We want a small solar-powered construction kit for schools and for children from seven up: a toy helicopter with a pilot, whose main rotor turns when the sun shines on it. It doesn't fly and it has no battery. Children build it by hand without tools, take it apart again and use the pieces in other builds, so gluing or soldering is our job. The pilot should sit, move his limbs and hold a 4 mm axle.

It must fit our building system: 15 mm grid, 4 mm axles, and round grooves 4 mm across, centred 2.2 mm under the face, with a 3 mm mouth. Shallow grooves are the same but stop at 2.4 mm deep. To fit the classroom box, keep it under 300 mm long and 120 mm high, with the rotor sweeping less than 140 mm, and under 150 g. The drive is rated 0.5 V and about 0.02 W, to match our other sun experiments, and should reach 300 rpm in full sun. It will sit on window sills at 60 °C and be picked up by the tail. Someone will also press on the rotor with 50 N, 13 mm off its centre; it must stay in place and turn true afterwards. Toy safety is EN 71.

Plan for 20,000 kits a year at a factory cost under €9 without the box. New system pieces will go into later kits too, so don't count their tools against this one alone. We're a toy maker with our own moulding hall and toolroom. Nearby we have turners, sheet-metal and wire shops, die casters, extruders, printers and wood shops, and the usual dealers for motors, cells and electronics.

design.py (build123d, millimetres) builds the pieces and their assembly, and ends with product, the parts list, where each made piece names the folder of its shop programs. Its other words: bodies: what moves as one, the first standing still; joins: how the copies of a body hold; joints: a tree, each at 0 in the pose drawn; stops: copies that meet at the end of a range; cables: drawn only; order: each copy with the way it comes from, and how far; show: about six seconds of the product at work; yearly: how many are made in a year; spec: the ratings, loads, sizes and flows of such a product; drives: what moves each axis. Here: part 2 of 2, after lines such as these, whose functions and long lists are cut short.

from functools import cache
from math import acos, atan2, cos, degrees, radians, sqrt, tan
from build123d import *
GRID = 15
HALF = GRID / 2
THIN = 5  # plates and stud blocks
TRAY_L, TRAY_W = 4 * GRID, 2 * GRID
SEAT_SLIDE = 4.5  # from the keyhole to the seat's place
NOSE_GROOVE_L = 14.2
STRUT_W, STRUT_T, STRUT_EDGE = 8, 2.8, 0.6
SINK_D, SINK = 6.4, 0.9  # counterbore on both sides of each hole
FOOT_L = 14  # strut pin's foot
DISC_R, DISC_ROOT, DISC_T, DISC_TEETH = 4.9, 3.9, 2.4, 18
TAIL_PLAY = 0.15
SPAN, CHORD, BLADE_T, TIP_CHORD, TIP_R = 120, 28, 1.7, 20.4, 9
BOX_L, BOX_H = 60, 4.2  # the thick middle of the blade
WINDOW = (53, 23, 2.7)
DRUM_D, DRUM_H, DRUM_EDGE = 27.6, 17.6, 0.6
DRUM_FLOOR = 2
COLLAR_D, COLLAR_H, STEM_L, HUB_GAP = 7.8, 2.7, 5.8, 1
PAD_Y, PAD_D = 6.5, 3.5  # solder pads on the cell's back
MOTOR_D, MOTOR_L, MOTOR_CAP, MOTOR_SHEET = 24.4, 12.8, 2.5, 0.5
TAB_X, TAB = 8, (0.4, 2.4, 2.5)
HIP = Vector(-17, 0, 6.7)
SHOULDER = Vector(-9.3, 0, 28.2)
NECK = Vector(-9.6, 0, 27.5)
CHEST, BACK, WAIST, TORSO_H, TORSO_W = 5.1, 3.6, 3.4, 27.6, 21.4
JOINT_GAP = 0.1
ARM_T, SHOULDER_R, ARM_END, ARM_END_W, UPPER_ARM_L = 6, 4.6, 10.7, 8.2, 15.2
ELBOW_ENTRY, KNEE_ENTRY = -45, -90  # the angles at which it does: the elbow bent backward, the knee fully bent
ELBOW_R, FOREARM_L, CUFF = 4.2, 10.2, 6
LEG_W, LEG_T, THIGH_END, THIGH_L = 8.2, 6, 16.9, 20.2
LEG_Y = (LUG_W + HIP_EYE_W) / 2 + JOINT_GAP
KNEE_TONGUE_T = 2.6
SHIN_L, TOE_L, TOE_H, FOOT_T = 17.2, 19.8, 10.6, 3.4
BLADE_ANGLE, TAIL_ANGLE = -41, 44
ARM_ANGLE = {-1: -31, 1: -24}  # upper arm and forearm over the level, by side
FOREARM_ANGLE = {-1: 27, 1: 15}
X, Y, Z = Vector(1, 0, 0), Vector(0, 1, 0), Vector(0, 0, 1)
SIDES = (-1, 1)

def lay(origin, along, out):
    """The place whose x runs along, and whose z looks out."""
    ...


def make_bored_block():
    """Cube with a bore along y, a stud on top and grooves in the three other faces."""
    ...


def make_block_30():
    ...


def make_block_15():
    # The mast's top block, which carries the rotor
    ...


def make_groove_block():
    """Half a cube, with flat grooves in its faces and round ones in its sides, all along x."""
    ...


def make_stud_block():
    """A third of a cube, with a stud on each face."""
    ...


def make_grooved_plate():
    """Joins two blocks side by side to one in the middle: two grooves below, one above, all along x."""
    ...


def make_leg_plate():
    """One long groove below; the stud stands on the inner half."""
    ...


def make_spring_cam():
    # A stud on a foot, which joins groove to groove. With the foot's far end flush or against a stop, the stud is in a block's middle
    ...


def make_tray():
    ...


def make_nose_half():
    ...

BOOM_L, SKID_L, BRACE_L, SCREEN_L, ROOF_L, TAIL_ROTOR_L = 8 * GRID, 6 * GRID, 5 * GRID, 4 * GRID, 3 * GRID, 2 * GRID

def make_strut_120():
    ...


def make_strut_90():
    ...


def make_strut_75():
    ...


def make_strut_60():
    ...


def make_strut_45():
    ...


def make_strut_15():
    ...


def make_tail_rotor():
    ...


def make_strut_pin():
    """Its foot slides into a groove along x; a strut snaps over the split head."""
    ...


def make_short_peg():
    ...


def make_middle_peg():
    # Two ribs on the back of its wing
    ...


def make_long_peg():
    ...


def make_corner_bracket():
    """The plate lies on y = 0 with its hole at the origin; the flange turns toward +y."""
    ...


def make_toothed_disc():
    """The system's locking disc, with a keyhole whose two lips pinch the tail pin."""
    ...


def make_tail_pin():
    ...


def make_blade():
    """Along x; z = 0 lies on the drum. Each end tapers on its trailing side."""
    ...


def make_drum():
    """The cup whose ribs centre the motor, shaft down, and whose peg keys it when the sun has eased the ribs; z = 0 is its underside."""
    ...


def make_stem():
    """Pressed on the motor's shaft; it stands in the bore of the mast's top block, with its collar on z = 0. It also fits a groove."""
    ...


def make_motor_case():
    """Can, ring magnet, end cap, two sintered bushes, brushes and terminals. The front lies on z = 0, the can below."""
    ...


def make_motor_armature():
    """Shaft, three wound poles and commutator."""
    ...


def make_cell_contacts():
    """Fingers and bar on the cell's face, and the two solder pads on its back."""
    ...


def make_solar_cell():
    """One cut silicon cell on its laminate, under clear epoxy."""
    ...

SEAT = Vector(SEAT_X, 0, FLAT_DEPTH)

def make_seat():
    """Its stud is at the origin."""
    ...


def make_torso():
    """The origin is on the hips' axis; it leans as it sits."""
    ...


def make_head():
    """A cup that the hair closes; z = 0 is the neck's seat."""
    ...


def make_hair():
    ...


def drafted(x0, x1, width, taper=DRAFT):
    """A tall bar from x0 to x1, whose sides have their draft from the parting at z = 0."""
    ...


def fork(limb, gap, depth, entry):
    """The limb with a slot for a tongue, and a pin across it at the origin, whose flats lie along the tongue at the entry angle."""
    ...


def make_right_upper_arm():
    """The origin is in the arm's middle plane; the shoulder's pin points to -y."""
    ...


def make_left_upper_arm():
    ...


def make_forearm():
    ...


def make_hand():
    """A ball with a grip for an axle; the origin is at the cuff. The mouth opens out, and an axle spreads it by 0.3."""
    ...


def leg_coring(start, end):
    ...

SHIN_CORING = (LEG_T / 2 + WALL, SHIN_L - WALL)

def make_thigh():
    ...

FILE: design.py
def make_shin():
    """With its shoe. The square corner over the knee stops it straight."""
    top, knee = LEG_T / 2, THIGH_L - THIGH_END
    with BuildPart() as shin:
        with BuildSketch(Plane.XZ):
            Circle(top)
            Polygon((0, -top), (knee, 0), (knee, top), (FOOT_T - SHIN_L - 1, top), (FOOT_T - TOE_L, TOE_H), (-TOE_L, TOE_H), (-TOE_L, TOE_H - 2.4), (-SHIN_L, top + 1), (-SHIN_L, -top), align=None)
        extrude(amount=LEG_W, both=True)
        add(drafted(-2 * SHIN_L, HALF, LEG_W), mode=Mode.INTERSECT)
        add(leg_coring(*SHIN_CORING), mode=Mode.SUBTRACT)
    return fork(shin.part, KNEE_TONGUE_T + 2 * JOINT_GAP, knee, KNEE_ENTRY)


# ======== Where the pieces sit, measured from the tray's rear face and underside

SKID_Z = -2 * THIN - HALF / 2
DECK = Pos(0, 0, STRUT_W / 2 - SKID_Z)  # the skids stand on the floor
LEGS = [(x, side) for x in (-1.5 * GRID, HALF) for side in SIDES]
NOSE_X = -TRAY_L - THIN
REAR_X = GRID + THIN  # the rear plate's face
MAST_Z = GRID + THIN
MAST_TOP = MAST_Z + 3 * GRID
HEAD_Z = MAST_TOP - HALF  # the pins of roof and boom


def pointing(angle):
    """The direction in the side view that rises by angle from +x."""
    return X.rotate(Axis.Y, -angle)


def on_side(point, side, y):
    return point + side * y * Y


# Roof and windscreen close a triangle between the pins at the mast's head and on the nose.
ROOF_PIN = Vector(FOOT_L / 2, 0, HEAD_Z)
NOSE_PIN = Vector(NOSE_X - NOSE_GROOVE_L / 2, 0, HALF)
CABIN = ROOF_PIN - NOSE_PIN
ROOF_ANGLE = degrees(atan2(CABIN.Z, CABIN.X) - acos((ROOF_L**2 + CABIN.length**2 - SCREEN_L**2) / (2 * ROOF_L * CABIN.length)))
ROOF_WAY = pointing(ROOF_ANGLE)
CORNER = ROOF_PIN - ROOF_L * ROOF_WAY
SCREEN_WAY = (CORNER - NOSE_PIN).normalized()
SCREEN_ANGLE = degrees(atan2(SCREEN_WAY.Z, SCREEN_WAY.X))
CROSS = CORNER - HALF * ROOF_WAY

# The braces hold the boom level at its middle hole. Its two struts bow together toward the tail; here they are straight and slanted
BRACE_PIN = Vector(REAR_X + FOOT_L / 2, 0, HALF)
BRACE_TOP = Vector(BRACE_PIN.X + sqrt(BRACE_L**2 - (HEAD_Z - HALF) ** 2), 0, HEAD_Z)
BRACE_WAY = (BRACE_TOP - BRACE_PIN).normalized()
BRACE_ANGLE = degrees(atan2(BRACE_WAY.Z, BRACE_WAY.X))
TOE_IN = atan2(HALF, BRACE_TOP.X + BOOM_L / 2 + STRUT_W / 2 - 2 * GRID)
BOOM_PIN = BRACE_TOP - BOOM_L / 2 * cos(TOE_IN) * X
TAIL = BRACE_TOP + BOOM_L / 2 * cos(TOE_IN) * X


def boom_y(x):
    """The middle of a boom strut, which lies against the rear edge of its block."""
    return HALF + STRUT_T / 2 / cos(TOE_IN) - (x - 2 * GRID) * tan(TOE_IN)


def boom_place(side):
    way = X.rotate(Axis.Z, -side * degrees(TOE_IN))
    return lay(on_side(BOOM_PIN, side, boom_y(BOOM_PIN.X)), way, side * Z.cross(way)) * Pos(0, 0, -STRUT_T / 2)


def flat_on(point, side, y, way):
    """The place of a strut, pin or peg on one side of the helicopter."""
    return lay(on_side(point, side, y), way, side * Y)


DISC_Y = boom_y(TAIL.X - DISC_R) + STRUT_T / 2
TAIL_ROTOR_Y = DISC_Y + DISC_T + TAIL_PLAY
SKID_Y = 2 * GRID
SKID = Vector(LEGS[0][0] - GRID, 0, SKID_Z)

MAST = Vector(HALF, 0, MAST_TOP)  # the rotor's stem stands in the top block's bore
DRUM = Pos(MAST + (COLLAR_H + HUB_GAP) * Z) * Rot(0, 0, BLADE_ANGLE)
MOTOR = DRUM * Pos(0, 0, DRUM_FLOOR) * Rot(180, 0, 0)
BLADE = DRUM * Pos(0, 0, DRUM_H)
CELL_PLACE = BLADE * Pos(0, 0, BOX_H - WINDOW[2])

ARM_Y = TORSO_W / 2 + JOINT_GAP + ARM_T / 2
UPPER_ARM = {side: Pos(on_side(SHOULDER, side, ARM_Y)) * Rot(0, ARM_ANGLE[side], 0) for side in SIDES}
FOREARM = {side: UPPER_ARM[side] * Pos(-UPPER_ARM_L, 0, 0) * Rot(0, FOREARM_ANGLE[side] - ARM_ANGLE[side], 0) for side in SIDES}
HAND = {side: FOREARM[side] * Pos(-FOREARM_L, 0, 0) for side in SIDES}
THIGH = {side: Pos(on_side(HIP, side, LEG_Y)) for side in SIDES}
SHIN = {side: THIGH[side] * Pos(-THIGH_L, 0, 0) for side in SIDES}


def copies(piece, places):
    return [DECK * place * piece for place in places]


if __name__ == "__main__":
    assembly = Compound(children=[
        DECK * Pos(-TRAY_L / 2, 0, 0) * make_tray(),  # Tray-1
        DECK * Pos(SEAT) * make_seat(),  # Seat-1
        *copies(make_bored_block(), [*[Pos(HALF, s * HALF, HALF) for s in SIDES], lay((REAR_X + HALF, 0, HALF), Y, -X), lay((GRID + HALF, 0, HEAD_Z), Y, -X)]),  # Bored block
        *copies(make_spring_cam(), [*[lay((0, s * HALF, HALF), -s * Y, X) for s in SIDES], *[lay((GRID, s * HALF, HALF), Z, X) for s in SIDES],
                                    *[lay((HALF, s * HALF, HEAD_Z), -Z, s * Y) for s in SIDES]]),  # Spring cam
        *copies(make_grooved_plate(), [Pos(HALF, 0, GRID), lay((GRID, 0, HALF), -Z, X)]),  # Grooved plate
        DECK * Pos(HALF, 0, MAST_Z) * make_block_30(),  # Block 30-1
        DECK * Pos(HALF, 0, MAST_TOP - GRID) * make_block_15(),  # Block 15-1
        *copies(make_leg_plate(), [lay((x, s * GRID, -THIN), s * Y, Z) for x, s in LEGS]),  # Leg plate
        *copies(make_stud_block(), [*[Pos(x, s * (SKID_Y - HALF), -2 * THIN) for x, s in LEGS], *[lay((NOSE_X, s * HALF, HALF), -Y, X) for s in SIDES]]),  # Stud block
        *copies(make_groove_block(), [*[Pos(x, s * (SKID_Y - HALF), SKID_Z) for x, s in LEGS], *[lay((HALF, s * 1.5 * HALF, HEAD_Z), X, Y) for s in SIDES]]),  # Groove block
        *copies(make_nose_half(), [Pos(NOSE_X, s * HALF, 0) for s in SIDES]),  # Nose half
        *copies(make_strut_pin(), [*[flat_on(Vector(x, 0, SKID_Z), s, SKID_Y, X) for x, s in LEGS],
                                   *[flat_on(pin, s, y, X) for pin, y in ((NOSE_PIN, GRID), (ROOF_PIN, GRID), (BOOM_PIN, HALF), (BRACE_PIN, HALF)) for s in SIDES]]),  # Strut pin
        *copies(make_strut_90(), [flat_on(SKID, s, y, X) for y in (SKID_Y, SKID_Y + STRUT_T) for s in SIDES]),  # Strut 90
        *copies(make_strut_120(), [boom_place(s) for s in SIDES]),  # Strut 120
        *copies(make_strut_75(), [flat_on(BRACE_PIN, s, HALF, BRACE_WAY) for s in SIDES]),  # Strut 75
        *copies(make_strut_60(), [flat_on(NOSE_PIN, s, GRID + STRUT_T, SCREEN_WAY) for s in SIDES]),  # Strut 60
        *copies(make_strut_45(), [flat_on(start, s, GRID, way) for start, way in ((CORNER, ROOF_WAY), (NOSE_PIN, SCREEN_WAY)) for s in SIDES]),  # Strut 45
        DECK * lay(CROSS - HALF * Y, Y, -ROOF_WAY) * make_strut_15(),  # Strut 15-1
        *copies(make_corner_bracket(), [lay(on_side(CORNER, s, GRID), ROOF_WAY, s * Y.cross(ROOF_WAY)) for s in SIDES]),  # Corner bracket
        *copies(make_short_peg(), [*[flat_on(SKID + x * X, s, SKID_Y + 2 * STRUT_T, Z) for x in (0, SKID_L) for s in SIDES],
                                   *[flat_on(NOSE_PIN + up * SCREEN_WAY, s, GRID + 2 * STRUT_T, Y.cross(SCREEN_WAY)) for up in (GRID, ROOF_L) for s in SIDES],
                                   *[lay(on_side(CROSS - STRUT_T * ROOF_WAY, s, HALF), Y.cross(ROOF_WAY), -ROOF_WAY) for s in SIDES]]),  # Short peg
        *copies(make_middle_peg(), [flat_on(BRACE_TOP, s, HALF + STRUT_T, Z) for s in SIDES]),  # Middle peg
        *copies(make_long_peg(), [flat_on(CORNER, s, GRID + 2 * STRUT_T, Y.cross(ROOF_WAY)) for s in SIDES]),  # Long peg
        *copies(make_toothed_disc(), [flat_on(TAIL, s, DISC_Y, X) for s in SIDES]),  # Toothed disc
        DECK * flat_on(TAIL, -1, TAIL_ROTOR_Y + STRUT_T - SINK + TAIL_PLAY, X) * make_tail_pin(),  # Tail pin-1
        DECK * flat_on(TAIL - GRID * pointing(TAIL_ANGLE), -1, TAIL_ROTOR_Y, pointing(TAIL_ANGLE)) * make_tail_rotor(),  # Tail rotor-1
        DECK * Pos(MAST) * make_stem(),  # Stem-1
        DECK * MOTOR * make_motor_armature(),  # Motor armature-1
        DECK * MOTOR * make_motor_case(),  # Motor case-1
        DECK * DRUM * make_drum(),  # Drum-1
        DECK * BLADE * make_blade(),  # Blade-1
        DECK * CELL_PLACE * make_solar_cell(),  # Solar cell-1
        DECK * CELL_PLACE * make_cell_contacts(),  # Cell contacts-1
        DECK * Pos(HIP) * make_torso(),  # Torso-1
        DECK * Pos(NECK) * make_head(),  # Head-1
        DECK * Pos(NECK) * make_hair(),  # Hair-1
        DECK * UPPER_ARM[-1] * make_left_upper_arm(),  # Left upper arm-1
        DECK * UPPER_ARM[1] * make_right_upper_arm(),  # Right upper arm-1
        *copies(make_forearm(), FOREARM.values()),  # Forearm
        *copies(make_hand(), HAND.values()),  # Hand
        *copies(make_thigh(), THIGH.values()),  # Thigh
        *copies(make_shin(), SHIN.values()),  # Shin
    ])


# ======== The product

RED, GREEN, BLACK = "#b5342a plastic", "#12c818 plastic", "#2b2b2b plastic"
GREY, ORANGE, BLUE = "#c9c9c9 plastic", "#f08418 plastic", "#0f6fc0 plastic"
ACETAL = "acetal (POM)"
MOULDED = {
    ("PA6", RED): ["Tray", "Bored block", "Block 30", "Block 15", "Groove block", "Stud block", "Grooved plate", "Leg plate", "Corner bracket"],
    (ACETAL, RED): ["Spring cam", "Strut pin", "Short peg", "Middle peg", "Long peg", "Toothed disc", "Tail pin"],
    ("PA6", GREEN): ["Strut 120", "Strut 75", "Strut 60", "Strut 45", "Strut 15"],
    ("ABS", GREEN): ["Nose half"],
    ("PA6", BLACK): ["Strut 90", "Tail rotor"],
    ("ABS", BLACK): ["Seat", "Blade", "Drum", "Hair", "Shin"],
    (ACETAL, BLACK): ["Stem"],
    ("ABS", GREY): ["Torso", "Left upper arm", "Right upper arm", "Forearm"],
    ("ABS", ORANGE): ["Head", "Hand"],
    ("ABS", BLUE): ["Thigh"],
}
MOTOR_NAME = "solar motor 300, brushed DC, 24.4 x 12.8, shaft 2 x 10.5, 0.5 to 3 V, 2200 rpm at 2 V, with the usual hardened shaft (420 stainless, 50 HRC) and steel end cap"
CELL_NAME = "solar cell 0.5 V 0.3 A, 52 x 22, on laminate under epoxy"


def spot(place, local=(0, 0, 0)):
    """A point of a placed piece, in the product's frame."""
    return list((DECK * place * Pos(local)).position)


def way(place, direction):
    return list((place * Pos(direction)).position - place.position)


def put(copy, direction, travel=20, **more):
    return {"put": [copy], "from": list(direction), "travel": travel, **more}


def twist(copy, point, axis, angle, direction):
    """A step that ends with a turn about a peg or pin."""
    return put(copy, direction, 15, turn={"at": spot(Pos(point)), "axis": list(axis), "angle": angle})


def gripped(*chain):
    """Each copy sits tight in or on the next."""
    return [[a, b, "press"] for a, b in zip(chain, chain[1:])]


def hinge(name, on, moves, place, axis, between, **more):
    return {"name": name, "type": "hinge", "on": on, "moves": moves, "at": spot(place), "axis": list(axis), "holds_by": between, **more}


bodies = {"frame": ["Tray-1"], "rotor": ["Motor case-1", "Drum-1", "Blade-1", "Solar cell-1", "Cell contacts-1"], "tail rotor": ["Tail rotor-1"], "head": ["Head-1", "Hair-1"]}
joints = [
    {"name": "main rotor", "type": "hinge", "on": "frame", "moves": "rotor", "at": spot(MOTOR), "axis": list(Z)},
    {"name": "tail rotor", "type": "hinge", "on": "frame", "moves": "tail rotor", "at": spot(Pos(on_side(TAIL, -1, TAIL_ROTOR_Y + STRUT_T / 2))), "axis": list(Y)},
    hinge("neck", "frame", "head", Pos(NECK), Z, ["Head-1", "Torso-1"]),
]
joins = [
    *gripped("Seat-1", "Tray-1"), ["Hair-1", "Head-1", "glue"], ["Head-1", "Torso-1", "snap"],
    ["Torso-1", "Seat-1", "rests"],  # the seat's cheeks also pinch his waist lightly
    *gripped("Grooved plate-1", "Block 30-1", "Block 15-1", "Bored block-4"), *gripped("Grooved plate-2", "Bored block-3"),
    *gripped("Block 15-1", "Stem-1", "Motor armature-1"), *gripped("Motor case-1", "Drum-1"),
    ["Blade-1", "Drum-1", "glue"], ["Solar cell-1", "Blade-1", "glue"],
]
stops, pilot, core, legs, skids, tail, cabin = [], [], [], [], [], [], []

# Out of the cabin the pilot's shoulders turn all round, his elbows and knees bend by 90 degrees, and his hips let him stand.
# The ranges are those of the seated pilot, and end where a limb meets the cabin or the next limb
SHOULDER_RANGE = {-1: (-1.4, 53.7), 1: (-0.2, 47.2)}
ELBOW_RANGE = {-1: (-3.2, 35.5), 1: (-1, 54.5)}
HIP_RANGE, KNEE_RANGE = (0, 23.7), (-50, 0)

for n, (s, hand) in enumerate(zip(SIDES, ("left", "right")), 1):
    out, upper_arm = s * Y, f"{hand.title()} upper arm-1"
    bodies |= {f"{hand} upper arm": [upper_arm], f"{hand} forearm": [f"Forearm-{n}"], f"{hand} hand": [f"Hand-{n}"], f"{hand} thigh": [f"Thigh-{n}"], f"{hand} shin": [f"Shin-{n}"]}
    joints += [
        hinge(f"{hand} shoulder", "frame", f"{hand} upper arm", UPPER_ARM[s], Y, [upper_arm, "Torso-1"], range=SHOULDER_RANGE[s]),
        hinge(f"{hand} elbow", f"{hand} upper arm", f"{hand} forearm", FOREARM[s], Y, [f"Forearm-{n}", upper_arm], range=ELBOW_RANGE[s]),
        hinge(f"{hand} wrist", f"{hand} forearm", f"{hand} hand", HAND[s], way(HAND[s], X), [f"Hand-{n}", f"Forearm-{n}"]),
        hinge(f"{hand} hip", "frame", f"{hand} thigh", THIGH[s], Y, [f"Thigh-{n}", "Torso-1"], range=HIP_RANGE),
        hinge(f"{hand} knee", f"{hand} thigh", f"{hand} shin", SHIN[s], Y, [f"Shin-{n}", f"Thigh-{n}"], range=KNEE_RANGE, after={f"{hand} hip": 20}),
    ]
    for joint, ends, limbs in (
        ("shoulder", SHOULDER_RANGE[s], ([f"Forearm-{n}", "Tray-1"], [f"Hand-{n}", "Strut 45-1" if s < 0 else "Corner bracket-2"])),
        ("elbow", ELBOW_RANGE[s], ([f"Forearm-{n}", "Tray-1"], [f"Forearm-{n}", upper_arm])),
        ("hip", HIP_RANGE, ([f"Thigh-{n}", "Seat-1"], [f"Thigh-{n}", "Torso-1"])),
        ("knee", KNEE_RANGE, ([f"Shin-{n}", "Tray-1"], [f"Shin-{n}", f"Thigh-{n}"])),
    ):
        stops += [{"joint": f"{hand} {joint}", "at": end, "between": pair} for end, pair in zip(ends, limbs)]
    pilot += [put(f"Thigh-{n}", out), twist(f"Shin-{n}", SHIN[s].position, Y, KNEE_ENTRY, -X), put(upper_arm, out),
              twist(f"Forearm-{n}", FOREARM[s].position, Y, ELBOW_ENTRY - FOREARM_ANGLE[s] + ARM_ANGLE[s], way(UPPER_ARM[s], -X)), put(f"Hand-{n}", way(HAND[s], -X))]

    joins += [
        [upper_arm, "Torso-1", "snap"], [f"Forearm-{n}", upper_arm, "snap"], [f"Hand-{n}", f"Forearm-{n}", "snap"],
        [f"Thigh-{n}", "Torso-1", "snap"], [f"Shin-{n}", f"Thigh-{n}", "snap"],
        *gripped("Tray-1", f"Spring cam-{n}", f"Bored block-{n}", f"Spring cam-{n + 2}", "Grooved plate-2"), *gripped(f"Bored block-{n}", "Grooved plate-1"),
        *gripped("Block 15-1", f"Spring cam-{n + 4}", f"Groove block-{n + 4}", f"Strut pin-{n + 6}"),
        *gripped("Tray-1", f"Stud block-{n + 4}", f"Nose half-{n}", f"Strut pin-{n + 4}"),
        *gripped("Bored block-4", f"Strut pin-{n + 8}"), *gripped("Bored block-3", f"Strut pin-{n + 10}"),
        [f"Strut 45-{n + 2}", f"Strut pin-{n + 4}", "snap"], [f"Strut 45-{n}", f"Strut pin-{n + 6}", "snap"],
        [f"Strut 120-{n}", f"Strut pin-{n + 8}", "snap"], [f"Strut 75-{n}", f"Strut pin-{n + 10}", "snap"],
        *gripped(f"Strut 75-{n}", f"Middle peg-{n}", f"Strut 120-{n}", "Tail pin-1", f"Toothed disc-{n}"),
        *gripped(f"Strut 60-{n}", f"Long peg-{n}", f"Strut 45-{n}"), *gripped(f"Long peg-{n}", f"Corner bracket-{n}", f"Short peg-{n + 8}", "Strut 15-1"),
    ]
    for k, under in ((n, "Tray-1"), (n + 2, f"Bored block-{n}")):
        joins += [*gripped(under, f"Leg plate-{k}", f"Stud block-{k}", f"Groove block-{k}", f"Strut pin-{k}"), [f"Strut 90-{n}", f"Strut pin-{k}", "snap"],
                  *gripped(f"Strut 90-{n}", f"Short peg-{k}", f"Strut 90-{n + 2}"), *gripped(f"Strut 60-{n}", f"Short peg-{k + 4}", f"Strut 45-{n + 2}")]

    core += [put(f"Spring cam-{n}", out), put(f"Bored block-{n}", Z), put(f"Spring cam-{n + 2}", Z),
             put(f"Stud block-{n + 4}", out),
             {"group": f"{hand} nose", "steps": [{"put": [f"Nose half-{n}"]}, put(f"Strut pin-{n + 4}", X)]}, put(f"@{hand} nose", out)]
    legs += [{"put": [f"Leg plate-{n}"], "path": [list(-HALF * X), list(-GRID * Z)]}, put(f"Leg plate-{n + 2}", X)]
    for k, end in ((n, -X), (n + 2, X)):
        legs += [put(f"Stud block-{k}", out), put(f"Groove block-{k}", end), put(f"Strut pin-{k}", end)]
    skids += [put(f"Strut 90-{n}", out), put(f"Strut 90-{n + 2}", out), twist(f"Short peg-{n}", SKID, Y, 90, out), twist(f"Short peg-{n + 2}", SKID + SKID_L * X, Y, 90, out)]
    tail += [{"group": f"{hand} boom", "steps": [{"put": [f"Strut 75-{n}"]}, twist(f"Middle peg-{n}", BRACE_TOP, Y, 90 - BRACE_ANGLE, out), twist(f"Strut 120-{n}", BRACE_TOP, Y, 90, -out)]},
             put(f"@{hand} boom", out)]
    cabin += [{"group": f"{hand} frame", "steps": [
        {"put": [f"Strut 60-{n}"]}, put(f"Strut 45-{n + 2}", -out),
        twist(f"Short peg-{n + 4}", NOSE_PIN + GRID * SCREEN_WAY, Y, 90, out), twist(f"Short peg-{n + 6}", NOSE_PIN + ROOF_L * SCREEN_WAY, Y, 90, out),
        twist(f"Long peg-{n}", CORNER, Y, 90 + ROOF_ANGLE - SCREEN_ANGLE, out), twist(f"Strut 45-{n}", CORNER, Y, -90, -out), twist(f"Corner bracket-{n}", CORNER, Y, -90, -out)]},
        put(f"@{hand} frame", out)]

# The top plate goes on first. The rear plate then comes from below, so that it pushes its two cams up against the top plate.
mast = [put("Grooved plate-1", X), put("Grooved plate-2", -Z), put("Bored block-3", -Z), put("Strut pin-11", X), put("Strut pin-12", X), put("Block 30-1", X, 30),
        {"group": "mast head", "steps": [{"put": ["Block 15-1"]}, put("Spring cam-5", -Z), put("Spring cam-6", -Z)]}, put("@mast head", Y),
        put("Bored block-4", Z), put("Strut pin-9", X), put("Strut pin-10", X),
        *[step for n in (1, 2) for step in (put(f"Groove block-{n + 4}", -X), put(f"Strut pin-{n + 6}", X))]]


def lead(side, finish):
    """From a pad on the cell's back, round inside the drum with slack for soldering, to a terminal of the motor."""
    pad, tab = BOX_H - WINDOW[2], DRUM_FLOOR + MOTOR_L + TAB[2] / 2 - DRUM_H
    points = [((0, PAD_Y, pad), (0, 0, -1)), ((-2.8, PAD_Y - 1, -1.6), (-0.8, -0.55, -0.2)), ((-4.6, 0, -2.1), (0, -1, 0)), ((0, -4.8, -2.2), (1, 0, 0)), ((TAB_X, -TAB[1] / 2, tab), (0, 1, 0))]
    turned = BLADE * Rot(0, 0, 90 + 90 * side)
    return {"d": 0.8, "finish": finish, "through": [["rotor", spot(turned, p), way(turned, d)] for p, d in points]}


product = {
    "name": "Solar helicopter construction kit",
    "yearly": 20000,
    "pieces": {
        **{name: {"folder": name.lower().replace(" ", "_"), "material": material, "finish": finish} for (material, finish), names in MOULDED.items() for name in names},
        "Motor case": {"bought": MOTOR_NAME, "material": "steel", "finish": "zinc steel", "grams": 16},
        "Motor armature": {"bought": MOTOR_NAME, "material": "steel", "finish": "steel", "grams": 6},
        "Solar cell": {"bought": CELL_NAME, "material": "silicon", "finish": "#33353a plastic", "grams": 3.5},
        "Cell contacts": {"bought": CELL_NAME, "material": "tinned copper", "finish": "#77797c paint", "grams": 0.2},
    },
    "bodies": bodies,
    "joins": joins,
    "joints": joints,
    "stops": stops,
    # Direct drive: the shaft stands still, and the case turns with blade and cell. The motor has 12 ohm and 7.8 mN m to the ampere,
    # and its friction takes 10 mA: at 0.5 V it stalls at 0.25 mN m, and runs at 400 rpm against the air.
    "drives": [{"joint": "main rotor", "by": ["Motor armature-1", "Motor case-1"], "rated": 0.0001, "peak": 0.00025, "speed": 2400, "brake": False}],
    # The one rail: the solar cell gives 0.5 V and up to 0.3 A. The motor takes 15 mA running and 42 mA stalled, through the red lead
    # from the plus pad and the black one back to the minus pad (0.14 mm2). All turn together; there is no driver, switch or sensor, and shade stops it.
    "cables": [lead(-1, "red plastic"), lead(1, "black plastic")],
    "order": [
        {"put": ["Tray-1"]}, {"put": ["Seat-1"], "path": [list(SEAT_SLIDE * X), list(2 * GRID * Z)]},
        *core, *legs, *mast, *skids, *tail,
        {"group": "tail rotor", "steps": [{"put": ["Tail pin-1"]}, put("Tail rotor-1", Y), put("Toothed disc-1", Y)]}, put("@tail rotor", -Y), put("Toothed disc-2", Y),
        {"group": "pilot", "steps": [{"put": ["Torso-1"]}, *pilot, put("Head-1", Z), put("Hair-1", Z)]}, put("@pilot", Z, 70),
        *cabin, put("Strut 15-1", -ROOF_WAY), *[twist(f"Short peg-{n + 8}", on_side(CROSS, s, HALF), ROOF_WAY, 90, -ROOF_WAY) for n, s in enumerate(SIDES, 1)],
        {"group": "solar rotor", "steps": [{"put": ["Drum-1"]}, {"put": ["Motor case-1", "Motor armature-1"], "from": list(Z), "travel": 30}, put("Stem-1", -Z), put("Blade-1", Z),
                                           {"put": ["Solar cell-1", "Cell contacts-1"], "from": list(Z), "travel": 10}]},
        put("@solar rotor", Z),
    ],
    "show": [
        {"move": {"main rotor": 360, "neck": 35, "left shoulder": 25, "left elbow": 25}, "seconds": 1.5},
        {"move": {"main rotor": 1440, "tail rotor": 720, "left elbow": 0, "left wrist": 90, "right shoulder": 20, "right hip": 20}, "seconds": 1.5, "steady": True},
        {"move": {"main rotor": 2880, "tail rotor": 1440, "left elbow": 25, "right elbow": 25, "right wrist": -90, "right knee": -20, "neck": -20}, "seconds": 1.5, "steady": True},
        {"move": {"main rotor": 4320, "tail rotor": 2160, "neck": 0, **{f"{hand} {joint}": 0 for hand in ("left", "right") for joint in ("shoulder", "elbow", "wrist", "hip", "knee")}}, "seconds": 1.5, "steady": True},
    ],
    "spec": {"grams": 130, "volts": 0.5, "watts": 0.02, "loads": [{"on": "Blade-1", "newtons": 50, "way": list(-Z), "at": spot(BLADE, (0, CHORD / 2 - 1, BOX_H))}]},
}
